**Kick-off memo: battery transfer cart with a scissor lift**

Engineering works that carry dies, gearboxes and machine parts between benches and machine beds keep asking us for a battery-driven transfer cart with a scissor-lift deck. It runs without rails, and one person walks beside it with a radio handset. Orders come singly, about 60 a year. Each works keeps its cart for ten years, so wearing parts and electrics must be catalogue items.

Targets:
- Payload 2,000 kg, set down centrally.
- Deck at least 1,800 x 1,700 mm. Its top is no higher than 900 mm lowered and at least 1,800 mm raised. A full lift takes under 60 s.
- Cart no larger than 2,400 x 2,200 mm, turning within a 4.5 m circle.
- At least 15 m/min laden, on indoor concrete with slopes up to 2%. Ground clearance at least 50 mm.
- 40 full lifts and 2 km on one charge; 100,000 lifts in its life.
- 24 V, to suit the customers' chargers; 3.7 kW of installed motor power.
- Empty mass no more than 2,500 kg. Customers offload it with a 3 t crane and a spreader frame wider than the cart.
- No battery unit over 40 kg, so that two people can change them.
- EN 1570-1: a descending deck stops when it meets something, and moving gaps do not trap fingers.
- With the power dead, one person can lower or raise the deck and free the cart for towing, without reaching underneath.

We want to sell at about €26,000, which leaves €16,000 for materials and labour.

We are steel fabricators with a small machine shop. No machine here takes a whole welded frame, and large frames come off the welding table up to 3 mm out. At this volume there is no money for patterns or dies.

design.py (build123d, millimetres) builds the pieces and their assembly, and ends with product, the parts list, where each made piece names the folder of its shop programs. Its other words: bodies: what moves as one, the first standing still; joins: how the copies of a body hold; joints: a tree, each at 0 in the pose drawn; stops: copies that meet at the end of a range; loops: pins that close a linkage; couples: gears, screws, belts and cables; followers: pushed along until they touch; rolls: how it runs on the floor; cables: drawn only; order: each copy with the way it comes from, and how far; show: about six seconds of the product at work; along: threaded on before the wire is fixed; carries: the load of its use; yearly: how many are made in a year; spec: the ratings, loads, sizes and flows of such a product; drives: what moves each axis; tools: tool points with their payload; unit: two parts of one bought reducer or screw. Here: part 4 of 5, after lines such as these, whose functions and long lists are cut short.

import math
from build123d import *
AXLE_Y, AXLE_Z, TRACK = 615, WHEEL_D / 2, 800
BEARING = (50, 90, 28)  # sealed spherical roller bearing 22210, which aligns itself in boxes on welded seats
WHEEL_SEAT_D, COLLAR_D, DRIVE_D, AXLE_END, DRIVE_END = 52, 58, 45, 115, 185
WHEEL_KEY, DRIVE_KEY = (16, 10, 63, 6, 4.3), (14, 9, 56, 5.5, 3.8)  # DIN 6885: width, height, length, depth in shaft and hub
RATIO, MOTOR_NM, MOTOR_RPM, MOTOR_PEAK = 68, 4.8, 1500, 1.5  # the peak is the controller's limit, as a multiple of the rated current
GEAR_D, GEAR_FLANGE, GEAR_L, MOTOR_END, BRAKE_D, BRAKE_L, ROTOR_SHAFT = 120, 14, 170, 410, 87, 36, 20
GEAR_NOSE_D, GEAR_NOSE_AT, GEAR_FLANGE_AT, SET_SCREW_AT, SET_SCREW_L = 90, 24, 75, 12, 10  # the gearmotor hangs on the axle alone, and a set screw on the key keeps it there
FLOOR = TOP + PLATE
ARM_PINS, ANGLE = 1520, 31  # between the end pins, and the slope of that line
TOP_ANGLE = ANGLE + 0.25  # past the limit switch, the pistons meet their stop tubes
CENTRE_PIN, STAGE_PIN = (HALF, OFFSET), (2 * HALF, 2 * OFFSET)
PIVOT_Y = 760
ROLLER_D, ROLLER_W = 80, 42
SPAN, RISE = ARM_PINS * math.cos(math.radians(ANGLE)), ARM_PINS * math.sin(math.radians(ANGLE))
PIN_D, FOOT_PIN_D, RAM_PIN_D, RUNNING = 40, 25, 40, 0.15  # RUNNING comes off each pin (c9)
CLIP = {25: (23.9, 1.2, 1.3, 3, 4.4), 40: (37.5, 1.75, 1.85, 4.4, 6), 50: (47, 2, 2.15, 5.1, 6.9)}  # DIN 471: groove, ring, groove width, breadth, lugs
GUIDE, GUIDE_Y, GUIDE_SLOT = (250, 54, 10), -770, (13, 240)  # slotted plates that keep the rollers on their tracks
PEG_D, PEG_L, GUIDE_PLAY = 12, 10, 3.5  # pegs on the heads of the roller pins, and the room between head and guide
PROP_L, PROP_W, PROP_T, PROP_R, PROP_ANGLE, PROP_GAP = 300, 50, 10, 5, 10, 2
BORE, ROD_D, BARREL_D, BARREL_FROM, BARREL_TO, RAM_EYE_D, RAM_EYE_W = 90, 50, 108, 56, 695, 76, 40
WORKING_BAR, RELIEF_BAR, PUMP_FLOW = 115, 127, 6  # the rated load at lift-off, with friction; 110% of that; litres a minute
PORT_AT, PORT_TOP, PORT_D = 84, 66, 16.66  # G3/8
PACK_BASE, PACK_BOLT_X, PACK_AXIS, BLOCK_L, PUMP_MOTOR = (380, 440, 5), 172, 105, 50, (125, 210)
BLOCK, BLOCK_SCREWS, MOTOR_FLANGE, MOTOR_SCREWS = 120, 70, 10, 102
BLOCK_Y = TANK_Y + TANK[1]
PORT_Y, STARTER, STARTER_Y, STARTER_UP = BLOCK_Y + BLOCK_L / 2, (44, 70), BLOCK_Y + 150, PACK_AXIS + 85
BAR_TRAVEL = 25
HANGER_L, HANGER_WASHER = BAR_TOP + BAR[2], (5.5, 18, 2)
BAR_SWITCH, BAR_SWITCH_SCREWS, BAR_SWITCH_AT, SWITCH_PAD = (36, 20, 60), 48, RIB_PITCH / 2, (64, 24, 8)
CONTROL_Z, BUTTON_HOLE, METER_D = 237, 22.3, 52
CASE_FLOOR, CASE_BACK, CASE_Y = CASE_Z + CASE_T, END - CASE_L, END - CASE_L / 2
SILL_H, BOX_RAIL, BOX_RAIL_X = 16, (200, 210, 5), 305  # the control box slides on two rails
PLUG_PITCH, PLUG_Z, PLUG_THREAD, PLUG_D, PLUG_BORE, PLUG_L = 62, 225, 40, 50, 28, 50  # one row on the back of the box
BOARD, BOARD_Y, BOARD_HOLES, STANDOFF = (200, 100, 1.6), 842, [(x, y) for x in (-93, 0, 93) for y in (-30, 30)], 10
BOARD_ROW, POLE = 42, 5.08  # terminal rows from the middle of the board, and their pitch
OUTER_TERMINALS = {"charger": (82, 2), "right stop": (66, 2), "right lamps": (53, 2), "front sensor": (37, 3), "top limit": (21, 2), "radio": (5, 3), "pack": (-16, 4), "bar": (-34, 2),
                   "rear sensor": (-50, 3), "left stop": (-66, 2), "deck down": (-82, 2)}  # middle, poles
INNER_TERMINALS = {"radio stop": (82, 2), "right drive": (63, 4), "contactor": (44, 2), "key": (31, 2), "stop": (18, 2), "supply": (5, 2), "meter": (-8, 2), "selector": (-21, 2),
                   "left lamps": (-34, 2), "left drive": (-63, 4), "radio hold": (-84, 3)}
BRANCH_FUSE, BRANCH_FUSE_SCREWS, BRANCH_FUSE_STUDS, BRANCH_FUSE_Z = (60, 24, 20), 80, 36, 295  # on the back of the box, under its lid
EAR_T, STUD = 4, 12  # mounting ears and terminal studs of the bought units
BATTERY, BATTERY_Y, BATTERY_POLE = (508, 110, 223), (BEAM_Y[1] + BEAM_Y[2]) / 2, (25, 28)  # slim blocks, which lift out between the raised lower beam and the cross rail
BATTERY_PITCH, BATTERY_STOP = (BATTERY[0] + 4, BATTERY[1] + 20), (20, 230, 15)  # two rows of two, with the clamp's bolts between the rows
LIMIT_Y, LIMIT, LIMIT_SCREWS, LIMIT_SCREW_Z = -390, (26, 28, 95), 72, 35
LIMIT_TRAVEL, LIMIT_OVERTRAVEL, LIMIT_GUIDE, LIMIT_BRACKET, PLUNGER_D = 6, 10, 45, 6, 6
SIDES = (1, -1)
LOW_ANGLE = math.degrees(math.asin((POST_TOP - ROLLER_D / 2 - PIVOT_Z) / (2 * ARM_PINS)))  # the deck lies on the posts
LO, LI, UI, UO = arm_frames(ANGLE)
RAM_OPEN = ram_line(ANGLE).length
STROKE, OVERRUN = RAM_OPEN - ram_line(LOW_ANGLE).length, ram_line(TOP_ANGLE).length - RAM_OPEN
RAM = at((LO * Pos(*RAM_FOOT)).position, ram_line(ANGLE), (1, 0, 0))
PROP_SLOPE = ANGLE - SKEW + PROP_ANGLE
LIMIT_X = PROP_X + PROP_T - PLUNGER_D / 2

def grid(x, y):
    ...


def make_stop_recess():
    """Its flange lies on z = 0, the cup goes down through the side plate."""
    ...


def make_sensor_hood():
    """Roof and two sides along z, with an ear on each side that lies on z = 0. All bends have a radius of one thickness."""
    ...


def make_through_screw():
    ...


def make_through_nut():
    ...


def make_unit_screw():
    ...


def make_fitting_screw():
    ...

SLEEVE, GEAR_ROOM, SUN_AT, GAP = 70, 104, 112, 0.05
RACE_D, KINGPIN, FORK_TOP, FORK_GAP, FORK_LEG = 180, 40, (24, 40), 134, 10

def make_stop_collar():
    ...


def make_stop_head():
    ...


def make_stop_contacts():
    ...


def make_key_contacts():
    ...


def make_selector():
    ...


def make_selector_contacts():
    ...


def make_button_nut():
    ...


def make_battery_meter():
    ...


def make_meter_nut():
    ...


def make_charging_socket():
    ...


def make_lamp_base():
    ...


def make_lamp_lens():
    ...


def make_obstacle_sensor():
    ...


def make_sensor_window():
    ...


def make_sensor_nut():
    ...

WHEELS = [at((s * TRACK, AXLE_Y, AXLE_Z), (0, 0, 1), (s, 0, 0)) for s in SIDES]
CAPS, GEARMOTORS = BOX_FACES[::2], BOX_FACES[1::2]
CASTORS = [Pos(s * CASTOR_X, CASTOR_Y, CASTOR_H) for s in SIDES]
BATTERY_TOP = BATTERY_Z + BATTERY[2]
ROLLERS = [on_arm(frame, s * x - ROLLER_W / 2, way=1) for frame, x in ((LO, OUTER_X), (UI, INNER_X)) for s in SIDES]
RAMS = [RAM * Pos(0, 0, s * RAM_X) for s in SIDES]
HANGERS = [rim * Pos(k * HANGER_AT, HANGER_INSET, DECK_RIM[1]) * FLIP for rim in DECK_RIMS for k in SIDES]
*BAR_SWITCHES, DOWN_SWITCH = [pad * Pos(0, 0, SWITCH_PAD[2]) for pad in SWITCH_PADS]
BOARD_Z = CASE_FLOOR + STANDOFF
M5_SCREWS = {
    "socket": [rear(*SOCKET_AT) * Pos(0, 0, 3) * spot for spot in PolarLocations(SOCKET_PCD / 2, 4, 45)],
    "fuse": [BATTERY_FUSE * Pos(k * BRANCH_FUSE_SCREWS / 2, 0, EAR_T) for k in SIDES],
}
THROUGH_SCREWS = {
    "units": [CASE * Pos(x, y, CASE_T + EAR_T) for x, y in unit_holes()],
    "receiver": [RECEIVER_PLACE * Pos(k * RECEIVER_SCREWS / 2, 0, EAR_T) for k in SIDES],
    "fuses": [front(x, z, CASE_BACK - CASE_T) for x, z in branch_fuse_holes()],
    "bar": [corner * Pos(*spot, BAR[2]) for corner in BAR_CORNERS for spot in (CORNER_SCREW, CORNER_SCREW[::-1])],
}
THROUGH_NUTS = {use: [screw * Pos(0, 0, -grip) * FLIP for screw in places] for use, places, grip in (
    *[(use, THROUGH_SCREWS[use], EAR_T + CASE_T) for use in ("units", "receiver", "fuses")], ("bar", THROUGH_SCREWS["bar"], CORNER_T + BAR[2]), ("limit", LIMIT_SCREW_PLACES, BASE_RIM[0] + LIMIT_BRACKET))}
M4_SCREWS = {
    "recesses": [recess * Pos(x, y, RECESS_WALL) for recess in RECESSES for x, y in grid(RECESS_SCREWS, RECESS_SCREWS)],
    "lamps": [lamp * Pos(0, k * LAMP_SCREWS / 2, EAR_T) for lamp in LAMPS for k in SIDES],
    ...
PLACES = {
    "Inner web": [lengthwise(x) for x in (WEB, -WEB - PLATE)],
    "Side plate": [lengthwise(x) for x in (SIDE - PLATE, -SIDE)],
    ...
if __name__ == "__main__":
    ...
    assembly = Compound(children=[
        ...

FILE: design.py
        *PLACES["Key contacts"] * make_key_contacts(),  # Key contacts
        *PLACES["Selector"] * make_selector(),  # Selector
        *PLACES["Selector contacts"] * make_selector_contacts(),  # Selector contacts
        *PLACES["Stop collar"] * make_stop_collar(),  # Stop collar
        *PLACES["Stop head"] * make_stop_head(),  # Stop head
        *PLACES["Stop contacts"] * make_stop_contacts(),  # Stop contacts
        *PLACES["Button nut"] * make_button_nut(),  # Button nut
        *PLACES["Battery meter"] * make_battery_meter(),  # Battery meter
        *PLACES["Meter nut"] * make_meter_nut(),  # Meter nut
        *PLACES["Charging socket"] * make_charging_socket(),  # Charging socket
        *PLACES["Stop recess"] * make_stop_recess(),  # Stop recess
        *PLACES["Lamp base"] * make_lamp_base(),  # Lamp base
        *PLACES["Lamp lens"] * make_lamp_lens(),  # Lamp lens
        *PLACES["Obstacle sensor"] * make_obstacle_sensor(),  # Obstacle sensor
        *PLACES["Sensor window"] * make_sensor_window(),  # Sensor window
        *PLACES["Sensor nut"] * make_sensor_nut(),  # Sensor nut
        *PLACES["Sensor hood"] * make_sensor_hood(),  # Sensor hood
        *PLACES["Unit screw"] * make_unit_screw(),  # Unit screw
        *PLACES["Through screw"] * make_through_screw(),  # Through screw
        *PLACES["Through nut"] * make_through_nut(),  # Through nut
        *PLACES["Fitting screw"] * make_fitting_screw(),  # Fitting screw
    ])


# ======== Parts list

def copies(name, *numbers):
    return [f"{name}-{n}" for n in numbers or range(1, len(PLACES[name]) + 1)]


def every(*names):
    return [copy for name in names for copy in copies(name)]


def screws(name, table, *uses):
    """The copies of a small screw that serve these uses."""
    labels = [use for use, places in table.items() for _ in places]
    return [copy for copy, use in zip(copies(name), labels) if use in uses]


def made(material, finish, *names):
    return {name: {"folder": name.lower().replace(" ", "_"), "material": material, "finish": finish} for name in names}


def bought(article, material, finish, grams, *threads):
    return {"bought": article, "material": material, "finish": finish, "grams": grams, **({"threads": list(threads)} if threads else {})}


def thread(d, pitch, start, end, male=True):
    start, end = [list(p) if isinstance(p, tuple) else [0, 0, p] for p in (start, end)]
    return {"male": male, "d": d, "pitch": pitch, "from": start, "to": end}


S235, S355, C45, CRMO, SHEET = "mild steel S235", "structural steel S355", "steel C45", "alloy steel 42CrMo4", "steel DC01"
LEMON, AMBER, BLACK, GREY, PALE, BLUE, ZINC = "#f7d417 paint", "#f9b81e paint", "#141414 paint", "#b9bcb8 paint", "#e6e4dc paint", "#2a7fc9 paint", "zinc steel"
GEARMOTOR = "DC gear motor 24 V 750 W 1500 rpm with thermal switch, shaft-mounted planetary reducer 68:1, hollow shaft 45 and 4 N m spring brake with release lever"
TYRE = "press-on band tyre 290 x 80 / 230, cast polyurethane 92 Shore A on a steel band bored to H8, 2000 kg"
CASTOR = "heavy twin-wheel swivel castor, top plate 255 x 200, two crowned 250 x 60 polyurethane wheels, 100 offset, 2500 kg"
CYLINDER = "single-acting hydraulic cylinder 90/50 with breather, bushed eyes for 40 mm pins, 200 bar"
POWER_PACK = f"hydraulic power pack 24 V 2.2 kW with contactor and thermal switch, 6 L/min up and down, 12 L tank, check valve, relief sealed at {RELIEF_BAR} bar, 24 V 20 W lowering solenoid with manual override"
AXLE_BEARING = "sealed spherical roller bearing BS2-2210-2RS, 50 x 90 x 28"  # the outer one locates the axle and takes grease from the cap, with that seal out; the inner one floats
SILENT_BLOCK = "bonded rubber bush 12 x 36 x 26 with a steel sleeve, 70 Shore A"
STOP_BUTTON = "emergency stop switch 22 mm with a 40 mm mushroom head, 2 NC, 24 V 6 A"
DISCONNECT = "main isolator switch 24 V 250 A, push off"
KEY_SWITCH, SELECTOR_SWITCH = "key switch 22 mm, 1 NO, 24 V 3 A", "selector switch 22 mm, 1 NO, 24 V 3 A"
LAMP, SENSOR = "flashing warning lamp with buzzer, LED 24 V 3 W", "photoelectric obstacle sensor 24 V, M18 mount, range 2 m"
LIMIT_SWITCH, BAR_CONTACT = "limit switch with adjustable rod lever, 1.5 N at the tip, 1 NC, 24 V 3 A", "plunger switch, 2 of pre-travel and 25 of overtravel, 1 NC and 1 NO, 24 V 3 A"
P_CLIP = "rubber-lined steel pipe clip 20 x 15 with long legs, M6"  # so that the screw passes the loop
CONTACTS = {"Power": "2 poles of 150 A", "Drive": "2 poles of 70 A and 4 of 10 A", "Signal": "24 poles of 10 A"}
NECK = thread(22, 1.5, 0, -13)

pieces = {
    **made(S355, LEMON, "Inner web", "Side plate"),
    **made(S235, LEMON, "Front plate", "Right rear plate", "Left rear plate", "Top side plate", "Top end plate", "Bottom flange", "Diaphragm",
           "Wheel seat", "Seat rib", "Lifting lug"),
    **made(S235, GREY, "Cross beam", "Stringer", "Short stringer", "Castor pad", "Torque lug", "Battery tray", "Battery stop", "Battery clamp"),
    **made(S235, "#3c4044 paint", "Panel sill", "Box rail"),
    **made("ABS", "#8f9394 plastic", "Battery lid"),
    **made(S235, AMBER, "End rim", "Right rim", "Left rim", "Front strip", "Rear strip", "Slat", "Cross rail", "Pack rail", "Rail cap", "Post", "Post cap", "Roller guide", "Rim sleeve", "Corner sleeve",
           "Switch sleeve", "Prop stop", "Deck end rim", "Deck side rim", "Side rib", "Deck rib", "Cross rib", "Deck plate", "Hanger pin", "Switch pad"),
    **made(S355, AMBER, "Side strip", "Doubler", "Pivot lug", "Deck guide"),
    **made(S355, BLACK, "Outer arm", "Inner arm", "Arm foot", "Outer head", "Inner head", "Outer boss", "Inner boss", "Lower beam", "Upper beam", "Wide tie", "Foot tie", "Deck tie", "Lower lug", "Upper lug",
           "Bearing box", "Bearing cap", "Wheel centre"),
    **made(S235, BLACK, "Torque arm", "Prop rest", "Pin flag", "End flag"),
    **made(S235, ZINC, "Prop", "Prop washer", "Foot washer", "Pin washer", "Cylinder washer", "Axle spacer", "Oil pipe"),
    **made(C45, "blackened steel", "Axle"),
    **made(C45, BLACK, "Centre pin"),
    **made(CRMO, BLACK, "Stage shaft"),  # from quenched and tempered bar, 750 MPa yield, bought straightened and ground
    **made(C45, ZINC, "Roller", "Lower roller pin", "Upper roller pin", "Pivot pin", "Cylinder pin"),
    **made("phosphor bronze", "phosphor bronze", "Thrust washer"),
    **made("aluminium 6063-T6", "#e4e6e8 anodised aluminium", "End bar", "Side bar"),
    **made("ASA", "#4a4d50 plastic", "Bar corner"),
    **made("ASA", "#2a7fc9 plastic", "Stop recess"),
    **made(SHEET, PALE, "Control box", "Box back", "Box lid", "Control panel"),
    **made(SHEET, BLUE, "Sensor hood"),
    **made("FR4", "green", "Control board"),

    # Nuts have nylon inserts; screws in tapped holes and weld nuts go in with medium thread-locker
    "Box bolt": {"bought": "ISO4017 M16x70", "finish": LEMON},
    "Box nut": {"bought": "ISO7040 M16", "finish": LEMON},
    "Box washer": {"bought": "ISO7089 M16"},
    "Castor bolt": {"bought": "ISO4017 M16x35"},
    "Base bolt": {"bought": "ISO4017 M16x45"},
    "Torque bolt": {"bought": "ISO4017 M12x55"},
    "Torque nut": {"bought": "ISO7040 M12"},
    "Torque washer": {"bought": "ISO7089 M12"},
    "Set screw": {"bought": "ISO4026 M8x10"},
    "Shaft screw": {"bought": "ISO4017 M12x25"},
    "Flag screw": {"bought": "ISO4017 M8x16"},
    "Pack screw": {"bought": "ISO4017 M10x16"},
    "Battery bolt": {"bought": "ISO4017 M10x240"},
    "Cap screw": {"bought": "ISO4762 M10x30", "finish": ZINC},
    "Panel screw": {"bought": "ISO4762 M10x16"},
    "Block screw": {"bought": "ISO4762 M10x60"},
    "Motor screw": {"bought": "ISO4762 M6x20"},
    "Rim screw": {"bought": "ISO7380 M8x80", "finish": "blackened steel"},
    "Corner screw": {"bought": "ISO7380 M8x25", "finish": "blackened steel"},
    "Rim nut": {"bought": "ISO7040 M8"},
    "Limit screw": {"bought": "ISO7380 M5x45"},
    "Through screw": {"bought": "ISO7380 M5x16"},
    "Through nut": {"bought": "ISO7040 M5"},
    "Beam screw": {"bought": "ISO4762 M6x12"},
    "Beam washer": {"bought": "ISO7089 M6"},
    "Hanger screw": {"bought": "ISO4017 M5x12"},
    "Lid screw": {"bought": "ISO7380 M3x6"},
    "Unit screw": {"bought": "ISO7380 M5x10"},
    "Fitting screw": {"bought": "ISO7380 M4x10"},
    "Board screw": {"bought": "ISO7380 M3x6"},
    "Hanger washer": bought("large washer M5, DIN 440, 18 x 2, zinc steel", ZINC, ZINC, 3.6),
    "Base washer": bought("large washer M16, DIN 440, 56 x 5, zinc steel", ZINC, ZINC, 87),
    "Battery nut": bought("hexagon weld nut M10, DIN 929, 17 across flats, 8 high, unplated", S235, GREY, 10, thread(10, 1.5, 0, 8, False)),
    "Weld nut": bought("hexagon weld nut M16, DIN 929, 24 across flats, 13 high, unplated", S235, LEMON, 29, thread(16, 2, 0, 13, False)),
    "Cable clip band": bought(P_CLIP, ZINC, ZINC, 14),
    "Cable clip liner": {**bought(P_CLIP, "rubber", "black rubber", 2.8), "flexible": True},
    "Standoff": bought("brass hexagon standoff M3 x 10, male-female", "brass", "brass", 2.2, thread(3, 0.5, 0, -6), thread(3, 0.5, STANDOFF, STANDOFF - 6, False)),
    "Button nut": bought("thin panel nut M22x1.5, hexagon 27, 3 thick, brass", "brass", "nickel", 7, thread(22, 1.5, 0, 3, False)),
    "Sensor nut": bought("thin panel nut M18x1, hexagon 24, 4 thick, brass", "brass", "nickel", 8.7, thread(18, 1, 0, 4, False)),
    "Fitting nut": bought("thin panel nut M16x1, hexagon 22, 4 thick, brass", "brass", "nickel", 7, thread(16, 1, 0, 4, False)),
    "Socket nut": bought("slotted ring nut M40x1.5, 50 across, 6 thick, aluminium", "aluminium", "nickel", 11, thread(PLUG_THREAD, 1.5, 0, 6, False)),
    **{name: {**bought(f"shaft circlip DIN 471 {d} x {CLIP[d][1]}, groove {CLIP[d][0]} x {CLIP[d][2]}", "spring steel", "blackened spring steel", grams), "flexible": True}
       for name, d, grams in (("Axle circlip", BEARING[0], 10), ("Centre circlip", PIN_D, 6), ("Foot circlip", FOOT_PIN_D, 2), ("Cylinder circlip", RAM_PIN_D, 6))},
    "Wheel key": bought("parallel key DIN6885 A 16 x 10 x 63, steel C45", C45, "bright steel", 75),
    "Drive key": bought("parallel key DIN6885 A 14 x 9 x 56, steel C45", C45, "bright steel", 52),
    "Arm bush": bought("filament-wound composite bush 40 x 44 x 30, 140 MPa in motion, for edge loads", "glass-fibre epoxy plastic with woven PTFE lining", "black plastic", 16),
    "Foot bush": bought("wrapped composite bush 25 x 28 x 20", "mild steel strip with sintered bronze and PTFE lining", "tin-plated steel", 19),
    "Bearing outer ring": bought(AXLE_BEARING, "bearing steel 100Cr6", "bright steel", 550),
    "Bearing inner ring": bought(AXLE_BEARING, "bearing steel 100Cr6", "bright steel", 150),
    "Grease nipple": bought("straight grease nipple M10x1 to DIN 71412", ZINC, ZINC, 6, thread(10, 1, -5.5, 0)),
    "Web grommet": {**bought("rubber grommet for a 40 mm hole, 40 x 32, 10 mm panel", "rubber", "black rubber", 11), "flexible": True},
    "Torque bush": bought(SILENT_BLOCK, "rubber", "black rubber", 17),
    "Torque sleeve": bought(SILENT_BLOCK, "steel", ZINC, 40),

    "Tread": bought(TYRE, "polyurethane", "#b5452a plastic", 2000),
    "Tyre band": bought(TYRE, "steel", BLACK, 2320),
    "Reducer case": bought(GEARMOTOR, "cast iron", "#3d5f8a paint", 5200),
    "Reducer output": bought(GEARMOTOR, "steel", "bright steel", 4800, thread(8, 1.25, (0, SLEEVE / 2, SET_SCREW_AT), (0, DRIVE_D / 2 + DRIVE_KEY[4], SET_SCREW_AT), False)),
    "Motor stator": bought(GEARMOTOR, "steel", BLACK, 7500),
    "Motor rotor": bought(GEARMOTOR, "steel", "copper", 5400),
    "Brake body": bought(GEARMOTOR, "steel", ZINC, 1150),
    "Brake disc": bought(GEARMOTOR, "steel", "blackened steel", 150),
    "Castor plate": bought(CASTOR, "steel", ZINC, 7200),
    "Castor fork": bought(CASTOR, "steel", ZINC, 6600),
    "Castor wheel": bought(CASTOR, "polyurethane on cast iron", "#b5452a plastic", 8800),
    "Cylinder barrel": bought(CYLINDER, "steel", BLACK, 19500, thread(PORT_D, 1.337, (PORT_AT, PORT_TOP, 0), (PORT_AT, PORT_TOP - 14, 0), False)),
    "Cylinder rod": bought(CYLINDER, "steel, hard chromed", "chrome", 13000),
    "Burst valve": bought("hose-burst valve in an adjustable elbow, G3/8 to 10 mm cutting ring, 315 bar", "steel", ZINC, 160, thread(PORT_D, 1.337, 0, -12)),
    "Pipe tee": bought("cutting-ring tee 10 L, DIN 2353, 315 bar", "steel", ZINC, 120),
    "Oil tank": bought(POWER_PACK, "steel", BLACK, 17500),
    "Valve block": bought(POWER_PACK, "aluminium", "aluminium", 3200,
                          *[thread(10, 1.5, *[(s * BLOCK_SCREWS / 2, PORT_Y, PACK_AXIS - BLOCK / 2 + z) for z in (0, 20)], False) for s in SIDES],
                          *[thread(6, 1, *[(x, BLOCK_Y + BLOCK_L - y, PACK_AXIS + z) for y in (0, 14)], False) for x, z in grid(MOTOR_SCREWS, MOTOR_SCREWS)]),
    "Pump motor": bought(POWER_PACK, "steel", "#8d9296 paint", 11700),

    "Battery": bought("sealed lead battery 12 V 100 Ah, front terminals, with handles", "lead in ABS", "#2b2b2b plastic", 32000),
    "Motor controller": bought("DC motor controller 24 V 70 A, limit set to 60 A, reversing, with brake output", "aluminium", "black anodised aluminium", 550),
    "Main contactor": bought("DC contactor 200 A, coil 24 V 0.3 A", "PA6-GF30", "black plastic", 430),
    "Battery fuse": bought("bolt-down fuse 250 A 32 V in a holder", "PA6-GF30", "black plastic", 70),
    "Main fuse": bought("bolt-down fuse 150 A 32 V in a holder", "PA6-GF30", "black plastic", 110),
    "Drive fuse": bought("bolt-down fuse 50 A 32 V, slow, in a holder", "PA6-GF30", "black plastic", 60),
    "Charge fuse": bought("bolt-down fuse 30 A 32 V in a holder", "PA6-GF30", "black plastic", 60),
    "Control fuse": bought("blade fuse 10 A 32 V in a bolt-down holder", "PA6-GF30", "black plastic", 50),
    # Each pair of socket and plug has a keying of its own
    **{f"{use} socket": bought(f"keyed circular bulkhead socket M40, {poles}", "aluminium", "nickel", 110, thread(PLUG_THREAD, 1.5, 0, -14), thread(PLUG_THREAD, 1.5, 4, 18)) for use, poles in CONTACTS.items()},
    **{f"{use} plug": bought(f"keyed circular plug M40 with cable gland, {poles}", "aluminium", "nickel", 150, thread(PLUG_THREAD, 1.5, 6, 18, False)) for use, poles in CONTACTS.items()},
    "Return bar": bought("bus bar with three M8 studs, 250 A", "PA6-GF30", "black plastic", 120),
    "Radio receiver": bought("radio remote set 24 V: receiver with serial output and stop, raise and lower relays; handset with stop button and back-up cable", "ABS", "#e08a1e plastic", 160),  # the operator carries the handset
    "Pendant socket": bought("keyed circular bulkhead socket M16 with cap, 4 poles, for the handset's cable", "brass", "nickel", 30, thread(16, 1, 0, -16)),
    "Lowering knob": bought("push-pull cable with knob and M16 bulkhead bush, 1.2 m", "steel", "#d6202a plastic", 90, thread(16, 1, 0, -16)),
    "Brake release": bought("Bowden cable with spring-return, twist-to-lock T-handle and M16 bulkhead bush, 50 of travel, 1.2 m", "steel", "black plastic", 100, thread(16, 1, 0, -16)),
    "Service coupling": bought("self-sealing hydraulic bulkhead coupling with cap, M16, 400 bar, for a hand pump", "steel", ZINC, 70, thread(16, 1, 0, -16)),
    "Isolator collar": bought(DISCONNECT, "PA6-GF30", "black plastic", 40, NECK),
    "Isolator knob": bought(DISCONNECT, "ABS", "#d6202a plastic", 50),
    "Isolator body": bought(DISCONNECT, "PA6-GF30", "black plastic", 380),
    "Key switch": bought(KEY_SWITCH, "zinc", "chrome", 55, NECK),
    "Key contacts": bought(KEY_SWITCH, "PA6-GF30", "black plastic", 30),
    "Selector": bought(SELECTOR_SWITCH, "PA6-GF30", "black plastic", 25, NECK),
    "Selector contacts": bought(SELECTOR_SWITCH, "PA6-GF30", "black plastic", 30),
    "Stop collar": bought(STOP_BUTTON, "zinc", "chrome", 30, NECK),
    "Stop head": bought(STOP_BUTTON, "ABS", "#d6202a plastic", 20),
    "Stop contacts": bought(STOP_BUTTON, "PA6-GF30", "black plastic", 35),
    "Battery meter": bought("round battery meter 24 V, 52 mm", "ABS", "black plastic", 90, thread(METER_D, 2, 0, -25)),
    "Meter nut": bought("clamp ring M52x2 for a round meter", "PA6", "black plastic", 10, thread(METER_D, 2, 0, 10, False)),
    "Charging socket": bought("flanged charging socket with cap, 2 poles, 24 V 32 A, and an NC contact that the plug opens", "PA6", "#2b2b2b plastic", 190),
    "Lamp base": bought(LAMP, "ABS", "white plastic", 60),
    "Lamp lens": bought(LAMP, "PC", "#d6202a plastic", 50),
    "Obstacle sensor": bought(SENSOR, "PBT-GF30", "#d9d6cc plastic", 90, thread(18, 1, 0, -28)),
    "Sensor window": bought(SENSOR, "acrylic", "#3a1012 plastic", 1),
    "Limit switch": bought(LIMIT_SWITCH, "zinc", "#8fb8d0 paint", 210),
    "Limit plunger": bought(LIMIT_SWITCH, "stainless steel 304", "stainless steel", 15),
    "Bar switch": bought(BAR_CONTACT, "PA6-GF30", "black plastic", 60),
    "Bar plunger": bought(BAR_CONTACT, "acetal (POM)", "white plastic", 2),
    "Down switch": bought(BAR_CONTACT, "PA6-GF30", "black plastic", 60),
    "Down plunger": bought(BAR_CONTACT, "acetal (POM)", "white plastic", 2),
}


# ======== What moves as one

def scissor_frame(n):
    """The weldment of frame n: lower outer, upper outer, lower inner, upper inner."""
    kind, first = ("Outer" if n < 2 else "Inner"), 2 * (n % 2) + 1
    return {"arms": copies(f"{kind} arm", first, first + 1), "bosses": copies(f"{kind} boss", first, first + 1, first + 4, first + 5),
            "feet": copies("Arm foot", 2 * n + 1, 2 * n + 2), "heads": copies(f"{kind} head", first, first + 1)}


def two_each(name, *numbers):
    """The pair of bushes in each of these bosses, rollers or lugs."""
    return copies(name, *[2 * n - k for n in numbers for k in (1, 0)])


FRAMES = LOWER_OUTER, UPPER_OUTER, LOWER_INNER, UPPER_INNER = [scissor_frame(n) for n in range(4)]
HANDS = {"right": 1, "left": 2}
BAR_SIDES = {"front": 1, "rear": 2, "right": 3, "left": 4}
TWINS = {"right outer": 1, "right inner": 2, "left inner": 3, "left outer": 4}  # castor wheels


def outer_pins(n):
    """Centre pins and stage shaft that are screwed to the lower (1) or upper (2) outer frame."""
    pair = (2 * n - 1, 2 * n)
    return [*copies("Centre pin", *pair), *copies("Pin flag", *pair, 4 + n), *copies("Pin washer", *pair), *copies("Centre circlip", *pair), f"Stage shaft-{n}", f"End flag-{n}", f"Shaft screw-{n}",
            *[copy for name in ("Flag screw", "Thrust washer") for copy in copies(name, *pair, pair[0] + 4, pair[1] + 4)]]


bodies = {
    "chassis": ["Inner web-1"],
    **{f"{hand} wheel": [f"{name}-{n}" for name in ("Axle", "Wheel centre", "Tyre band", "Tread", "Axle spacer", "Wheel key", "Drive key", "Reducer output", "Set screw")]
       + two_each("Bearing inner ring", n) + two_each("Axle circlip", n) for hand, n in HANDS.items()},
    **{f"{hand} rotor": [f"Motor rotor-{n}", f"Brake disc-{n}"] for hand, n in HANDS.items()},
    **{f"{hand} castor fork": [f"Castor fork-{n}"] for hand, n in HANDS.items()},
    **{f"{twin} castor wheel": [f"Castor wheel-{n}"] for twin, n in TWINS.items()},
    "lower inner frame": sum(LOWER_INNER.values(), ["Wide tie-1", "Foot tie-1"]) + two_each("Arm bush", 1, 2, 5, 6) + copies("Pivot pin", 3, 4) + copies("Foot circlip", 5, 6) + two_each("Foot washer", 5, 6),
    "lower outer frame": sum(LOWER_OUTER.values(), every("Lower beam", "Lower lug", "Prop rest", "Prop washer", "Lower roller pin")) + outer_pins(1)
    + copies("Foot circlip", 1, 2) + two_each("Foot washer", 1, 2) + copies("Cylinder pin", 1, 2) + copies("Cylinder washer", 1, 2) + copies("Cylinder circlip", 1, 2),
    "upper inner frame": sum(UPPER_INNER.values(), every("Upper beam", "Upper lug")) + ["Wide tie-2"] + two_each("Arm bush", 3, 4, 7, 8)
    + every("Upper roller pin") + copies("Foot circlip", 7, 8) + two_each("Foot washer", 3, 4) + copies("Cylinder pin", 3, 4) + copies("Cylinder washer", 3, 4) + copies("Cylinder circlip", 3, 4),
    "upper outer frame": sum(UPPER_OUTER.values(), ["Deck tie-1"]) + outer_pins(2) + copies("Pivot pin", 1, 2) + copies("Foot circlip", 3, 4) + two_each("Foot washer", 7, 8),
    "deck": every("Deck end rim", "Deck side rim", "Side rib", "Deck rib", "Cross rib", "Doubler", "Deck plate", "Deck guide", "Hanger pin", "Hanger washer", "Hanger screw", "Bar switch")
    + copies("Switch pad", *BAR_SIDES.values()) + copies("Pivot lug", 3, 4) + two_each("Foot bush", 7, 8) + screws("Fitting screw", M4_SCREWS, "switches"),
    "barrels": every("Cylinder barrel", "Burst valve", "Oil pipe", "Pipe tee"),  # two barrels that swing together, as one body
    **{f"{hand} rod": [f"Cylinder rod-{n}"] for hand, n in HANDS.items()},
    **{f"{hand} {level} roller": [f"Roller-{n + k}"] + two_each("Foot bush", n + k) for level, k in (("lower", 0), ("upper", 2)) for hand, n in HANDS.items()},
    **{f"{hand} prop": [f"Prop-{n}"] for hand, n in HANDS.items()},
    "safety bar": every("End bar", "Side bar", "Bar corner") + screws("Through screw", THROUGH_SCREWS, "bar") + screws("Through nut", THROUGH_NUTS, "bar"),
    **{f"{side} bar plunger": [f"Bar plunger-{n}"] for side, n in BAR_SIDES.items()},
    "limit plunger": ["Limit plunger-1"],
    "down plunger": ["Down plunger-1"],
}


# ======== Joins. Welds are MAG fillets; mitres, arm feet and heads, deck plates, the upper beam and its lugs are bevelled and welded through, and that beam's toes are ground.
# Centre bosses have a 4 fillet round the collar and a V that is dressed flush at the other end. Stage bosses are only pressed in, and shut in by collar and thrust washer.
# V seats and pivot lugs are held in line on a mandrel while they are welded. The pin holes of each scissor frame are finished in line, in a jig, after welding.
# The hanger pins are welded last of the deck, standing in the bushes of one jig frame that holds all eight upright and within 0.5

def pairs(first, second, how="weld"):
    """The first of one list to the first of the other, and so on; the shorter list is spread over the longer."""
    count = max(len(first), len(second))
    return [[first[k * len(first) // count], second[k * len(second) // count], how] for k in range(count)]


def all_to_all(first, second):
    return [[a, b, "weld"] for a in first for b in second]


REAR_PLATES, GIRDERS = every("Right rear plate", "Left rear plate"), [copy for n in (1, 2) for copy in (f"Side plate-{n}", f"Inner web-{n}")]
SIDE_RIMS = every("Right rim", "Left rim")
joins = [
    *all_to_all(every("Cross beam"), every("Inner web")),
    *pairs(GIRDERS, every("Bottom flange")), *pairs(GIRDERS, every("Diaphragm")), *pairs(GIRDERS, ["Front plate-1"]), *pairs(GIRDERS, REAR_PLATES), *pairs(GIRDERS, every("Top side plate")),
    *all_to_all(every("Top side plate"), every("Cross beam")), *pairs(every("Top side plate"), REAR_PLATES), *pairs(every("Top side plate"), ["Front plate-1"]), *all_to_all(every("Top end plate"), every("Top side plate")),
    *all_to_all(["Top end plate-1"], ["Front plate-1", "Cross beam-1"]), *all_to_all(["Top end plate-2"], REAR_PLATES + ["Cross beam-5"]),
    *all_to_all(["Panel sill-1"], REAR_PLATES), *pairs(every("Box rail"), REAR_PLATES), *pairs(every("Torque lug"), ["Cross beam-5"]), *pairs(every("Battery stop", "Battery nut"), ["Battery tray-1"]),
    *pairs(every("Stringer"), copies("Cross beam", 3, 4)), *pairs(every("Stringer"), copies("Cross beam", 4, 5)),
    *all_to_all(every("Short stringer", "Castor pad"), copies("Cross beam", 1, 2)), *pairs(every("Weld nut"), every("Top side plate")),
    *pairs(every("Wheel seat"), GIRDERS), *pairs(copies("Wheel seat", 1, 3, 5, 7), copies("Wheel seat", 2, 4, 6, 8)),
    *pairs(every("Seat rib"), copies("Wheel seat", 1, 2, 5, 6)), *pairs(every("Seat rib"), every("Side plate")),
    *pairs(every("Lifting lug"), every("Side plate")), *pairs(every("Lifting lug"), every("Top side plate")),

    *all_to_all(every("End rim"), SIDE_RIMS), *pairs(every("Side strip"), SIDE_RIMS), *pairs(every("Front strip", "Rear strip"), every("End rim")),
    *all_to_all(every("End rim", "Front strip", "Rear strip", "Slat", "Cross rail"), every("Side strip")), *all_to_all(every("Pack rail"), every("Slat", "Cross rail", "Rear strip")),
    *pairs(every("Post"), every("Front strip", "Rear strip")), *pairs(every("Post"), every("End rim")), *pairs(every("Post cap"), every("Post")),
    *pairs(copies("Rim sleeve", 1, 2, 3) + every("Corner sleeve"), ["End rim-1"]), *pairs(copies("Rim sleeve", *range(4, 9)), ["End rim-2"]),
    *pairs(copies("Rail cap", 1, 2), ["Cross rail-1"]), *pairs(copies("Rail cap", 3, 4), every("Pack rail")),

    *pairs(copies("Pivot lug", 1, 2), every("Side strip")), *pairs(every("Roller guide"), every("Side strip")), *pairs(every("Roller guide"), SIDE_RIMS),
    *pairs(every("Prop stop"), every("Side strip")), *pairs(every("Prop stop"), ["End rim-1"]), *pairs(every("Prop stop"), SIDE_RIMS),
    *pairs(every("Switch sleeve"), ["Right rim-1"]), *pairs(["Switch pad-5"], ["Side strip-2"]),

    *[seam for frame in FRAMES for ends in (frame["feet"], frame["heads"], frame["bosses"][:2]) for seam in pairs(ends, frame["arms"])],
    *[grip for frame in FRAMES for grip in pairs(frame["bosses"][2:], frame["heads"], "press")],
    *all_to_all(["Lower beam-1"], LOWER_OUTER["arms"] + LOWER_OUTER["feet"] + every("Lower lug")), *pairs(every("Prop rest"), LOWER_OUTER["arms"]),
    *all_to_all(["Upper beam-1"], UPPER_INNER["arms"] + every("Upper lug")), *all_to_all(["Wide tie-2"], UPPER_INNER["arms"]),
    *all_to_all(["Wide tie-1"], LOWER_INNER["arms"]), *all_to_all(["Foot tie-1"], LOWER_INNER["feet"]), *all_to_all(["Deck tie-1"], UPPER_OUTER["feet"]),
    *pairs(every("Pin flag"), every("Centre pin", "Stage shaft")),

    *all_to_all(every("Deck side rim", "Side rib", "Deck rib", "Deck plate"), every("Deck end rim")), *pairs(every("Deck plate"), every("Deck side rim")),
    *pairs(every("Deck plate"), every("Side rib")), *pairs(copies("Deck rib", 1, 2, 4, 5), every("Deck plate")), *all_to_all(["Deck rib-3"], every("Deck plate")),
    *[[f"Cross rib-{4 * row + n}", f"Deck rib-{n + k}", "weld"] for row in range(3) for n in range(1, 5) for k in (0, 1)],
    *pairs(every("Doubler"), 2 * every("Side rib")), *pairs(every("Doubler"), 2 * copies("Deck rib", 1, 5)), *pairs(every("Doubler"), 2 * every("Deck plate")),
    *pairs(copies("Pivot lug", 3, 4), copies("Doubler", 3, 4)), *pairs(every("Deck guide"), copies("Doubler", 1, 2)),
    *all_to_all(["Deck plate-1"], ["Deck plate-2"]), *pairs(every("Cross rib"), 3 * every("Deck plate")),
    *pairs(["Deck plate-1"], copies("Hanger pin", 1, 4, 5, 6) + copies("Switch pad", 1, 3)), *pairs(["Deck plate-2"], copies("Hanger pin", 2, 3, 7, 8) + copies("Switch pad", 2, 4)),
    *all_to_all(["Control box-1"], every("Box back", "Control panel")),

    *pairs(every("Tyre band"), every("Wheel centre"), "press"), *pairs(every("Wheel centre"), every("Axle"), "press"), *pairs(every("Bearing inner ring"), every("Axle"), "press"),
    *pairs(every("Arm bush"), every("Inner boss"), "press"), *pairs(every("Foot bush"), every("Roller", "Pivot lug"), "press"), *pairs(every("Torque bush"), every("Torque arm"), "press"),
    *pairs(every("Battery"), ["Battery tray-1"], "rests"),
    *pairs(every("Oil pipe"), every("Burst valve"), "crimp"), *pairs(every("Oil pipe"), ["Pipe tee-1"], "crimp"),
]


# ======== Joints

def spot(frame, *local):
    return list((frame * Pos(*local)).position)


def way(frame, *local):
    return list((frame * Pos(*local)).position - frame.position)


def hinge(name, on, moves, point, axis, **more):
    return {"name": name, "type": "hinge", "on": on, "moves": moves, "at": point, "axis": axis, **more}


def slide(name, on, moves, point, axis, ends, **more):
    return {"name": name, "type": "slide", "on": on, "moves": moves, "at": point, "axis": axis, "range": ends, **more}


RIGHT, LEFT, BACK, FORE, ABOVE, BELOW = [1, 0, 0], [-1, 0, 0], [0, 1, 0], [0, -1, 0], [0, 0, 1], [0, 0, -1]
SWING = [LOW_ANGLE - ANGLE, TOP_ANGLE - ANGLE]
OPENING_SWING = [2 * angle for angle in SWING]
PROP_CORNER = (PROP_L - PROP_R, PROP_W / 2 - PROP_R)
PROP_DOWN = 180 - PROP_SLOPE + math.degrees(math.asin((ROLLER_D / 2 - PROP_R) / math.hypot(*PROP_CORNER)) - math.atan2(*PROP_CORNER[::-1]))  # its tip lies on the floor strip

joints = [
    *[hinge(f"{hand} wheel", "chassis", f"{hand} wheel", spot(WHEELS[n - 1], 0, 0), RIGHT) for hand, n in HANDS.items()],
    *[hinge(f"{hand} rotor", "chassis", f"{hand} rotor", spot(GEARMOTORS[n - 1], 0, 0, GEAR_L), RIGHT) for hand, n in HANDS.items()],
    *[hinge(f"{hand} swivel", "chassis", f"{hand} castor fork", spot(CASTORS[n - 1], 0, 0, -FORK_TOP[0]), ABOVE) for hand, n in HANDS.items()],
    *[hinge(f"{twin} castor", f"{twin.split()[0]} castor fork", f"{twin} castor wheel", spot(PLACES["Castor wheel"][n - 1], 0, 0), RIGHT) for twin, n in TWINS.items()],
    hinge("base pivot", "chassis", "lower inner frame", spot(LI, 0, 0), LEFT, range=SWING),
    hinge("lower centre", "lower inner frame", "lower outer frame", spot(LO, *CENTRE_PIN), RIGHT, range=OPENING_SWING),
    hinge("rear stage", "lower outer frame", "upper inner frame", spot(LO, *STAGE_PIN), LEFT, range=OPENING_SWING),
    hinge("front stage", "lower inner frame", "upper outer frame", spot(LI, *STAGE_PIN), RIGHT, range=OPENING_SWING),
    hinge("deck pivot", "upper outer frame", "deck", spot(UO, 0, 0), LEFT, range=SWING),
    hinge("cylinder feet", "lower outer frame", "barrels", spot(RAM, 0, 0), RIGHT, range=[-7, 0.5]),
    *[slide(f"{hand} cylinder", "barrels", f"{hand} rod", spot(RAMS[n - 1], BARREL_TO, 0), way(RAM, 1, 0), [-STROKE, OVERRUN]) for hand, n in HANDS.items()],
    *[hinge(f"{hand} {level} roller", frame, f"{hand} {level} roller", spot(ROLLERS[n + k - 1], 0, 0, ROLLER_W / 2), RIGHT)
      for level, k, frame in (("lower", 0, "lower outer frame"), ("upper", 2, "upper inner frame")) for hand, n in HANDS.items()],
    *[hinge(f"{hand} prop", "lower outer frame", f"{hand} prop", spot(PLACES["Prop"][n - 1], 0, 0), RIGHT, range=[0, PROP_DOWN], holds_by="hand") for hand, n in HANDS.items()],
    slide("safety bar", "deck", "safety bar", spot(HANGERS[0], 0, 0, HANGER_L), ABOVE, [0, BAR_TRAVEL], holds_by="hand"),
    *[slide(f"{side} bar switch", "deck", f"{side} bar plunger", spot(BAR_SWITCHES[n - 1], 0, 0, BAR_SWITCH[2]), ABOVE, [0, BAR_TRAVEL]) for side, n in BAR_SIDES.items()],
    slide("top limit", "chassis", "limit plunger", [LIMIT_X, LIMIT_Y, FLOOR + LIMIT[2]], ABOVE, [-LIMIT_OVERTRAVEL, LIMIT_TRAVEL]),
    slide("deck down", "chassis", "down plunger", spot(DOWN_SWITCH, 0, 0, BAR_SWITCH[2]), ABOVE, [-BAR_TRAVEL, 0]),
]
stops = [
    *[{"joint": f"{hand} cylinder", "at": -STROKE, "between": [f"Doubler-{n}", f"Post cap-{n}"]} for hand, n in HANDS.items()],
    *[{"joint": f"{hand} cylinder", "at": OVERRUN, "between": [f"Cylinder rod-{n}", f"Cylinder barrel-{n}"]} for hand, n in HANDS.items()],
    *[{"joint": f"{hand} prop", "at": angle, "between": [f"Prop-{n}", f"{rest}-{n}"]} for hand, n in HANDS.items() for angle, rest in ((0, "Prop rest"), (PROP_DOWN, "Side strip"))],
    *[{"joint": "safety bar", "at": 0, "between": [bar, f"Hanger washer-{2 * n + 1}"]} for n, bar in enumerate(every("End bar", "Side bar"))],
    *[{"joint": "safety bar", "at": BAR_TRAVEL, "between": [bar, f"Hanger pin-{2 * n + 1}"]} for n, bar in enumerate(every("End bar", "Side bar"))],
]
loops = [
    {"between": ["chassis", "lower outer frame"], "type": "slot", "at": spot(LO, 0, 0), "axis": RIGHT, "along": BACK},  # rollers on flat tracks, kept there by their pegs
    {"between": ["upper outer frame", "upper inner frame"], "at": spot(UO, *CENTRE_PIN), "axis": RIGHT},
    {"between": ["deck", "upper inner frame"], "type": "slot", "at": spot(UI, 0, 0), "axis": RIGHT, "along": BACK},
    *[{"between": [f"{hand} rod", "upper inner frame"], "at": spot(RAMS[n - 1], RAM_OPEN, 0), "axis": RIGHT} for hand, n in HANDS.items()],
]
followers = [
    *[{"joint": f"{side} bar switch", "between": [f"Bar plunger-{n}", bar], "toward": -1} for (side, n), bar in zip(BAR_SIDES.items(), every("End bar", "Side bar"))],
    {"joint": "top limit", "between": ["Limit plunger-1", "Prop rest-1"], "toward": 1},
    {"joint": "deck down", "between": ["Down plunger-1", "Outer arm-2"], "toward": 1},
]

PISTON_AREA = math.pi * BORE**2 / 4
WHEEL_NM = round(MOTOR_NM * RATIO * 0.9)  # three planetary stages
drives = [
    *[{"joint": f"{hand} wheel", "by": [f"Motor stator-{n}", f"Motor rotor-{n}"], "rated": WHEEL_NM, "peak": round(MOTOR_PEAK * WHEEL_NM), "speed": round(6 * MOTOR_RPM / RATIO), "brake": True} for hand, n in HANDS.items()],
    *[{"joint": f"{hand} cylinder", "by": [f"Cylinder barrel-{n}", f"Cylinder rod-{n}"], "rated": round(PISTON_AREA * WORKING_BAR / 10), "peak": round(PISTON_AREA * RELIEF_BAR / 10),
       "speed": round(PUMP_FLOW * 1e6 / 60 / (2 * PISTON_AREA), 1), "brake": True} for hand, n in HANDS.items()],
]


# ======== Order of assembly

def put(names, start, travel):
    return [{"put": names, "from": start, "travel": travel}]


def fit(names, travel, sense=1, together=()):
    """Each copy comes in along its own z axis, with the same copy of the pieces that belong to its unit."""
    steps = {}
    for copy in names:
        name, n = copy.rsplit("-", 1)
        start = tuple(round(v, 5) + 0.0 for v in way(PLACES[name][int(n) - 1], 0, 0, sense))
        steps.setdefault(start, []).extend([copy, *[f"{other}-{n}" for other in together]])
    return [step for start, group in steps.items() for step in put(group, list(start), travel)]


def by_path(names, *moves):
    return [{"put": names, "path": [list(move) for move in moves]}]


def aside(name, first, steps, start=None, travel=0, path=()):
    """Built up on the bench from its first copies, then brought in as one."""
    return [{"group": name, "steps": [{"put": first}, *steps]}, *(by_path([f"@{name}"], *path) if path else put([f"@{name}"], start, travel))]


def wheel_set(hand, n):
    out, inward = (RIGHT, LEFT) if n == 1 else (LEFT, RIGHT)
    boxes = [aside(f"{hand} {which} box", [f"Bearing box-{k}"], fit([f"Bearing outer ring-{k}"], 50, together=["Bearing inner ring"]), start, 130) + fit([f"Axle circlip-{k}"], 90)
             for which, k, start in (("outer", 2 * n - 1, out), ("inner", 2 * n, inward))]
    return aside(f"{hand} wheel set", [f"Axle-{n}"], [
        *fit([f"Wheel key-{n}"], 20), *aside(f"{hand} wheel", [f"Wheel centre-{n}"], fit([f"Tyre band-{n}"], 100, together=["Tread"]), out, 170),
        *fit([f"Axle spacer-{n}"], 80), *boxes[0], *boxes[1],
        *by_path([f"Drive key-{n}"], (0, 0, 10), [70 * v for v in inward]), *fit([f"Bearing cap-{n}"], 30), *fit([f"Grease nipple-{n}"], 10),
        *aside(f"{hand} gearmotor", [f"{name}-{n}" for name in ("Reducer case", "Reducer output", "Motor stator", "Motor rotor", "Brake body", "Brake disc")], [
            *aside(f"{hand} torque arm", [f"Torque arm-{n}"], fit([f"Torque bush-{n}"], 30, together=["Torque sleeve"]), out, 100), *fit(copies("Cap screw", *range(6 * n - 2, 6 * n + 1)), 420)], inward, 90),
        *fit([f"Set screw-{n}"], 15), *fit(copies("Cap screw", *range(6 * n - 5, 6 * n - 2)), 50)], BELOW, 260)


def welded_frame(frame, place):
    return [*put(frame["feet"], way(place, -1, 0), 20), *put(frame["heads"], way(place, 1, 0), 20), *fit(frame["bosses"], 80)]


def bushed(name, n, bush):
    return aside(f"{name.lower()} {n}", [f"{name}-{n}"], fit(two_each("Foot bush", n), 30), bush, 100) + put(two_each("Foot washer", n), bush, 100)


def flagged(pin, flag, travel):
    start = way(PLACES["Pin flag"][flag - 1], 0, 0, 1)
    return aside(f"flagged pin {flag}", [pin], fit([f"Pin flag-{flag}"], 20), start, travel)


def centre_pins(n):
    pair = (2 * n - 1, 2 * n)
    return [*put(copies("Thrust washer", *pair), ABOVE, 200), *[step for k in pair for step in flagged(f"Centre pin-{k}", k, 170)],
            *fit(copies("Flag screw", *pair), 20), *fit(copies("Pin washer", *pair), 20), *fit(copies("Centre circlip", *pair), 20)]


def arm_bushes(*bosses):
    """Both go in from the outboard end, the first down to the lip."""
    bushes = two_each("Arm bush", *bosses)
    return [*fit(bushes[::2], 80), *fit(bushes[1::2], 40)]


def stage_shaft(n, start):
    pair = (2 * n + 3, 2 * n + 4)
    return [*put(copies("Thrust washer", *pair), start, 150), *flagged(f"Stage shaft-{n}", 4 + n, 1560), *fit([f"End flag-{n}"], 20), *fit([f"Shaft screw-{n}"], 30), *fit(copies("Flag screw", *pair), 20)]


def cylinder_pins(*pair):
    return [*fit(copies("Cylinder washer", *pair), 20), *fit(copies("Cylinder pin", *pair), 105), *fit(copies("Cylinder circlip", *pair), 15)]


def button(n, *collar, block):
    return [*fit([collar[0]], 20, together=collar[1:]), *fit([f"Button nut-{n}"], 20), *by_path([block], way(PLACES["Button nut"][n - 1], 0, 0, 15), (0, 0, 30), (-PLACES["Button nut"][n - 1].position.X / 4, 0, 0), (0, 0, 100))]


def over_the_lips(names, clear):
    """Down between the lips of the control box, then along its own z axis onto the back."""
    places = {copy: PLACES[name][int(n) - 1] for copy in names for name, n in [copy.rsplit("-", 1)]}
    return [step for copy, place in places.items() for step in by_path([copy], way(place, 0, 0, clear), (-place.position.X / 4, 0, 0), (0, 0, 200))]


def pivot_pins(right, left, lugs, drop):
    return [*by_path(two_each("Foot washer", *lugs), (0, 70, 0), (0, 0, drop)),
            *by_path([f"Pivot pin-{right}"], (-70, 0, 0), (0, 45, 0), (0, 0, drop)), *by_path([f"Pivot pin-{left}"], (70, 0, 0), (0, 45, 0), (0, 0, drop))]


ENTRY = PIVOT_Y - SPAN - GUIDE_Y + PEG_D  # until the pegs are out of their guides
ENTER_BELOW, ENTER_ABOVE = [(0, -ENTRY, 0), (0, 0, 500)], [(0, ENTRY, 0), (0, 0, 250)]
order = [
    # The chassis is welded and painted
    {"put": every("Inner web")}, *put(every("Cross beam"), ABOVE, 100), *put(every("Stringer", "Short stringer", "Castor pad", "Torque lug"), ABOVE, 100),
    *put(["Side plate-1"], RIGHT, 50), *put(["Side plate-2"], LEFT, 50), *put(every("Diaphragm"), ABOVE, 260), *put(["Front plate-1"], FORE, 50), *put(REAR_PLATES, BACK, 50),
    *[step for hand, n in HANDS.items() for step in aside(f"{hand} top plate", [f"Top side plate-{n}"], fit(copies("Weld nut", 3 * n - 2, 3 * n - 1, 3 * n), 20), ABOVE, 50)],
    *put(every("Top end plate"), ABOVE, 50), *put(every("Bottom flange", "Panel sill", "Box rail"), BELOW, 50),
    *put(copies("Wheel seat", 1, 3, 5, 7), BELOW, 250), *put(copies("Wheel seat", 2, 4, 6, 8), BELOW, 250),
    *put(copies("Seat rib", 1, 2) + copies("Lifting lug", 1, 2), RIGHT, 80), *put(copies("Seat rib", 3, 4) + copies("Lifting lug", 3, 4), LEFT, 80),

    # Running gear and batteries
    *wheel_set("right", 1), *wheel_set("left", 2), *fit(every("Box washer"), 80), *fit(every("Box bolt"), 120),
    *[step for nut, place in zip(every("Box nut"), PLACES["Box nut"]) for step in by_path([nut], way(place, 0, 0, 24), (math.copysign(60, place.position.X - math.copysign(TRACK, place.position.X)), 0, 0))],
    *fit(every("Torque washer"), 20), *fit(every("Torque bolt"), 60), *[step for nut, place in zip(every("Torque nut"), PLACES["Torque nut"]) for step in by_path([nut], way(place, 0, 0, 17), (0, -60, 0))],
    *aside("battery tray", ["Battery tray-1"], put(every("Battery stop", "Battery nut"), ABOVE, 200), BELOW, 200),
    # In service the deck is propped, the lid slid forward, and the batteries are lifted out one by one behind the lower beam
    *put(every("Battery"), ABOVE, 280), *put(["Battery clamp-1"], ABOVE, 50), *fit(every("Battery bolt"), 250),
    *fit(["Battery fuse-1"], 50), *fit(screws("Unit screw", M5_SCREWS, "fuse"), 50), *fit(["Battery lid-1"], 50),
    *fit(every("Cable clip band"), 200, together=["Cable clip liner"]), *fit(every("Beam washer"), 200), *fit(every("Beam screw"), 200),
    *put(every("Castor plate", "Castor fork", "Castor wheel"), BELOW, 320), *fit(every("Castor bolt"), 320),

    # Electrics. The control box comes last, ready wired, and takes the looms on its seven plugs
    *fit(every("Web grommet"), 20), *fit(every("Lowering knob", "Service coupling", "Pendant socket", "Brake release"), 30),
    *by_path(every("Fitting nut"), (0, -BOX_RAIL[1] - 20, 0), (0, 0, -150)),
    *fit(["Charging socket-1"], 70), *fit(screws("Unit screw", M5_SCREWS, "socket"), 20),
    *[step for hand, n, start in (("right", 1, RIGHT), ("left", 2, LEFT))
      for step in aside(f"{hand} stop button", [f"Stop recess-{n}"], button(n, f"Stop collar-{n}", "Stop head", block=f"Stop contacts-{n}"), start, 140)],
    *fit(every("Lamp base"), 20, together=["Lamp lens"]), *fit(every("Obstacle sensor"), 40, together=["Sensor window"]), *fit(["Sensor nut-1"], 30),
    *by_path(["Sensor nut-2"], (0, -BOX_RAIL[1] - 20, 0), (0, 0, -150)), *fit(every("Sensor hood"), 80),
    *fit(screws("Fitting screw", M4_SCREWS, "recesses", "lamps", "hoods"), 70),
    *aside("control box", ["Control box-1"], [
        *put(["Box back-1"], FORE, 20), *put(["Control panel-1"], BACK, 20), *fit(every("Standoff"), 200), *fit(["Control board-1"], 200), *fit(every("Board screw"), 200),
        *fit(every("Motor controller", "Main contactor", "Main fuse", "Return bar"), 200), *fit(["Radio receiver-1"], 20),
        *fit(screws("Through screw", THROUGH_SCREWS, "units", "receiver", "fuses"), 200), *fit(screws("Through nut", THROUGH_NUTS, "units"), 15), *over_the_lips(screws("Through nut", THROUGH_NUTS, "receiver"), 15),
        *fit(every("Power socket", "Drive socket", "Signal socket"), 20), *over_the_lips(every("Socket nut"), 20),
        *over_the_lips(every("Drive fuse", "Charge fuse", "Control fuse"), 40), *over_the_lips(screws("Through nut", THROUGH_NUTS, "fuses"), 40),
        *button(3, "Stop collar-3", "Stop head", block="Stop contacts-3"), *button(4, "Isolator collar-1", "Isolator knob", block="Isolator body-1"),
        *button(5, "Key switch-1", block="Key contacts-1"), *button(6, "Selector-1", block="Selector contacts-1"), *fit(["Battery meter-1"], 60), *fit(["Meter nut-1"], 55),
        *fit(["Box lid-1"], 20), *fit(every("Lid screw"), 20), *fit(every("Power plug", "Drive plug", "Signal plug"), 20)], BACK, 360), *fit(every("Panel screw"), 30),

    # The base frame is welded, painted and bolted on
    *aside("base frame", every("End rim"), [
        *fit(every("Rim sleeve", "Corner sleeve"), 40), *put(["Right rim-1"], RIGHT, 50), *put(["Left rim-1"], LEFT, 50), *fit(every("Switch sleeve"), 40),
        *put(every("Side strip"), ABOVE, 80), *put(every("Front strip", "Rear strip", "Slat"), ABOVE, 80),
        *put(["Cross rail-1"], ABOVE, 80), *put(every("Pack rail", "Post", "Roller guide", "Prop stop") + copies("Pivot lug", 1, 2) + ["Switch pad-5"], ABOVE, 80), *put(every("Post cap", "Rail cap"), ABOVE, 40), *fit(two_each("Foot bush", 5, 6), 30),
        *fit(every("Rim screw", "Corner screw"), 90), *fit(every("Rim nut"), 60)], ABOVE, 50),
    *fit(every("Base washer"), 70), *fit(every("Base bolt"), 70), *aside("power pack", ["Oil tank-1"], [
        *put(["Valve block-1"], BACK, 280), *fit(every("Block screw"), 70), *put(["Pump motor-1"], BACK, 250), *fit(every("Motor screw"), 240)], ABOVE, 100), *fit(every("Pack screw"), 220),
    *fit(["Limit switch-1"], 70, together=["Limit plunger"]), *fit(every("Limit screw"), 55), *fit(screws("Through nut", THROUGH_NUTS, "limit"), 15),
    *fit(["Down switch-1"], 20, together=["Down plunger"]), *fit(screws("Fitting screw", M4_SCREWS, "down switch"), 100),

    # Lower stage and cylinders
    *aside("lower outer frame", LOWER_OUTER["arms"], [
        *welded_frame(LOWER_OUTER, LO), *fit(["Lower beam-1"], 160), *put(every("Lower lug"), way(LO, 0, 1), 150), *fit(every("Prop rest"), 20),
        *bushed("Roller", 1, way(LO, -1, 0)), *bushed("Roller", 2, way(LO, -1, 0)), *fit(every("Prop washer"), 20), *put(["Prop-1"], RIGHT, 20), *put(["Prop-2"], LEFT, 20),
        *fit(every("Lower roller pin"), 90), *fit(copies("Foot circlip", 1, 2), 20)], path=ENTER_BELOW),
    *aside("lower inner frame", LOWER_INNER["arms"], [*welded_frame(LOWER_INNER, LI), *fit(["Wide tie-1", "Foot tie-1"], 100), *arm_bushes(1, 2, 5, 6)], ABOVE, 950),
    *pivot_pins(3, 4, (5, 6), 300), *fit(copies("Foot circlip", 5, 6), 20), *centre_pins(1),
    *[step for hand, n in HANDS.items()
      for step in aside(f"{hand} cylinder", [f"Cylinder barrel-{n}", f"Cylinder rod-{n}"], fit([f"Burst valve-{n}"], 20), way(RAM, 1, 0), 950)],
    *cylinder_pins(1, 2),
    *aside("oil line", ["Pipe tee-1"], put(["Oil pipe-1"], RIGHT, 20) + put(["Oil pipe-2"], LEFT, 20), way(RAM, 1, 0), 20),

    # Upper stage
    *aside("upper inner frame", UPPER_INNER["arms"], [
        *welded_frame(UPPER_INNER, UI), *fit(["Wide tie-2"], 160),
        *aside("lugged beam", ["Upper beam-1"], [step for n, start in ((1, RIGHT), (2, RIGHT), (4, LEFT), (3, LEFT)) for step in put([f"Upper lug-{n}"], start, 130)], way(UI, 0, -1), 200), *arm_bushes(3, 4, 7, 8),
        *bushed("Roller", 3, way(UI, -1, 0)), *bushed("Roller", 4, way(UI, -1, 0)), *fit(every("Upper roller pin"), 75), *fit(copies("Foot circlip", 7, 8), 20)],
           path=[way(UI, 20, 0), way(UI, 0, -600)]),
    *stage_shaft(1, BACK), *cylinder_pins(3, 4),
    *aside("upper outer frame", UPPER_OUTER["arms"], [*welded_frame(UPPER_OUTER, UO), *fit(["Deck tie-1"], 120)], way(UO, 0, -1), 600),
    *stage_shaft(2, FORE), *centre_pins(2),

    # The deck is welded and painted, takes its safety bar, and is craned on by four eye bolts
    *aside("deck", every("Deck end rim"), [
        *put(["Deck side rim-1"], RIGHT, 70), *put(["Deck side rim-2"], LEFT, 70), *put(every("Side rib", "Deck rib"), ABOVE, 130), *put(every("Cross rib", "Doubler"), ABOVE, 80),
        *put(["Deck plate-1"], ABOVE, 20), *put(["Deck plate-2"], ABOVE, 20), *put(copies("Pivot lug", 3, 4) + every("Deck guide", "Hanger pin") + copies("Switch pad", *BAR_SIDES.values()), BELOW, 130),
        *fit(two_each("Foot bush", 7, 8), 40), *fit(every("Bar switch"), 20, together=["Bar plunger"]), *fit(screws("Fitting screw", M4_SCREWS, "switches"), 110),
        *aside("safety bar", every("End bar", "Side bar"), [
            *put(every("Bar corner"), BELOW, 60), *fit(screws("Through screw", THROUGH_SCREWS, "bar"), 20), *fit(screws("Through nut", THROUGH_NUTS, "bar"), 50)], BELOW, 60),
        *fit(every("Hanger washer"), 60), *fit(every("Hanger screw"), 60)], path=ENTER_ABOVE),
    *pivot_pins(1, 2, (7, 8), -300), *fit(copies("Foot circlip", 3, 4), 35),
]


# ======== Cables

def cable(d, finish, *corners, body="chassis"):
    """Straight runs through these corners, joined by bends of 3.4 diameters' radius."""
    points = [Vector(corner) for corner in corners]
    runs = [(b - a).normalized() for a, b in zip(points, points[1:])]
    through = [(points[0], runs[0])]
    for corner, before, after in zip(points[1:], runs, runs[1:]):
        setback = 3.4 * d * math.tan(math.radians(before.get_angle(after)) / 2)
        through += [(corner - before * setback, before), (corner + after * setback, after)]
    return {"d": d, "finish": finish, "through": [[body, list(point), list(run)] for point, run in through + [(points[-1], runs[-1])]]}


def continued(lead, *through):
    return {**lead, "through": lead["through"] + list(through)}


def terminal(name, shift=0):
    row, y = (OUTER_TERMINALS, BOARD_Y - BOARD_ROW - MOUTH) if name in OUTER_TERMINALS else (INNER_TERMINALS, BOARD_Y + BOARD_ROW + MOUTH)
    return (row[name][0] + shift, y, BOARD_Z + BOARD[2])


def above(point, z):
    return (*point[:2], z)


def from_board(name, x, z, y, shift=0):
    """Up from a terminal, out through a signal plug at this x and z, and forward to y."""
    start = terminal(name, shift)
    return [start, above(start, 182), (x, CASE_BACK + 40, z), (x, y, z)]


def stud(unit, size, x):
    return (unit[0] + x, unit[1], CASE_FLOOR + size[2] + STUD)


def pole(s, row, k):
    """The rear (k = 1) or front pole of the battery on this side, in the rear (row = 1) or front row."""
    return Vector(s * ((BATTERY_PITCH[0] + BATTERY[0]) / 2 - BATTERY_POLE[0]), BATTERY_Y + row * BATTERY_PITCH[1] / 2 + k * BATTERY_POLE[1], BATTERY_TOP + 12)


def fuse_stud(x, k):
    """The right (k = 1) or left stud of the branch fuse at this x."""
    return (x + k * BRANCH_FUSE_STUDS / 2, CASE_BACK + BRANCH_FUSE[2] + STUD, BRANCH_FUSE_Z)


def behind(point, y):
    return (point[0], y, point[2])


def to_fuse(d, start, end):
    """Up from a stud on the floor of the box, and forward to a branch fuse."""
    return cable(d, RED, start, above(start, BRANCH_FUSE_Z), behind(end, 850), end)
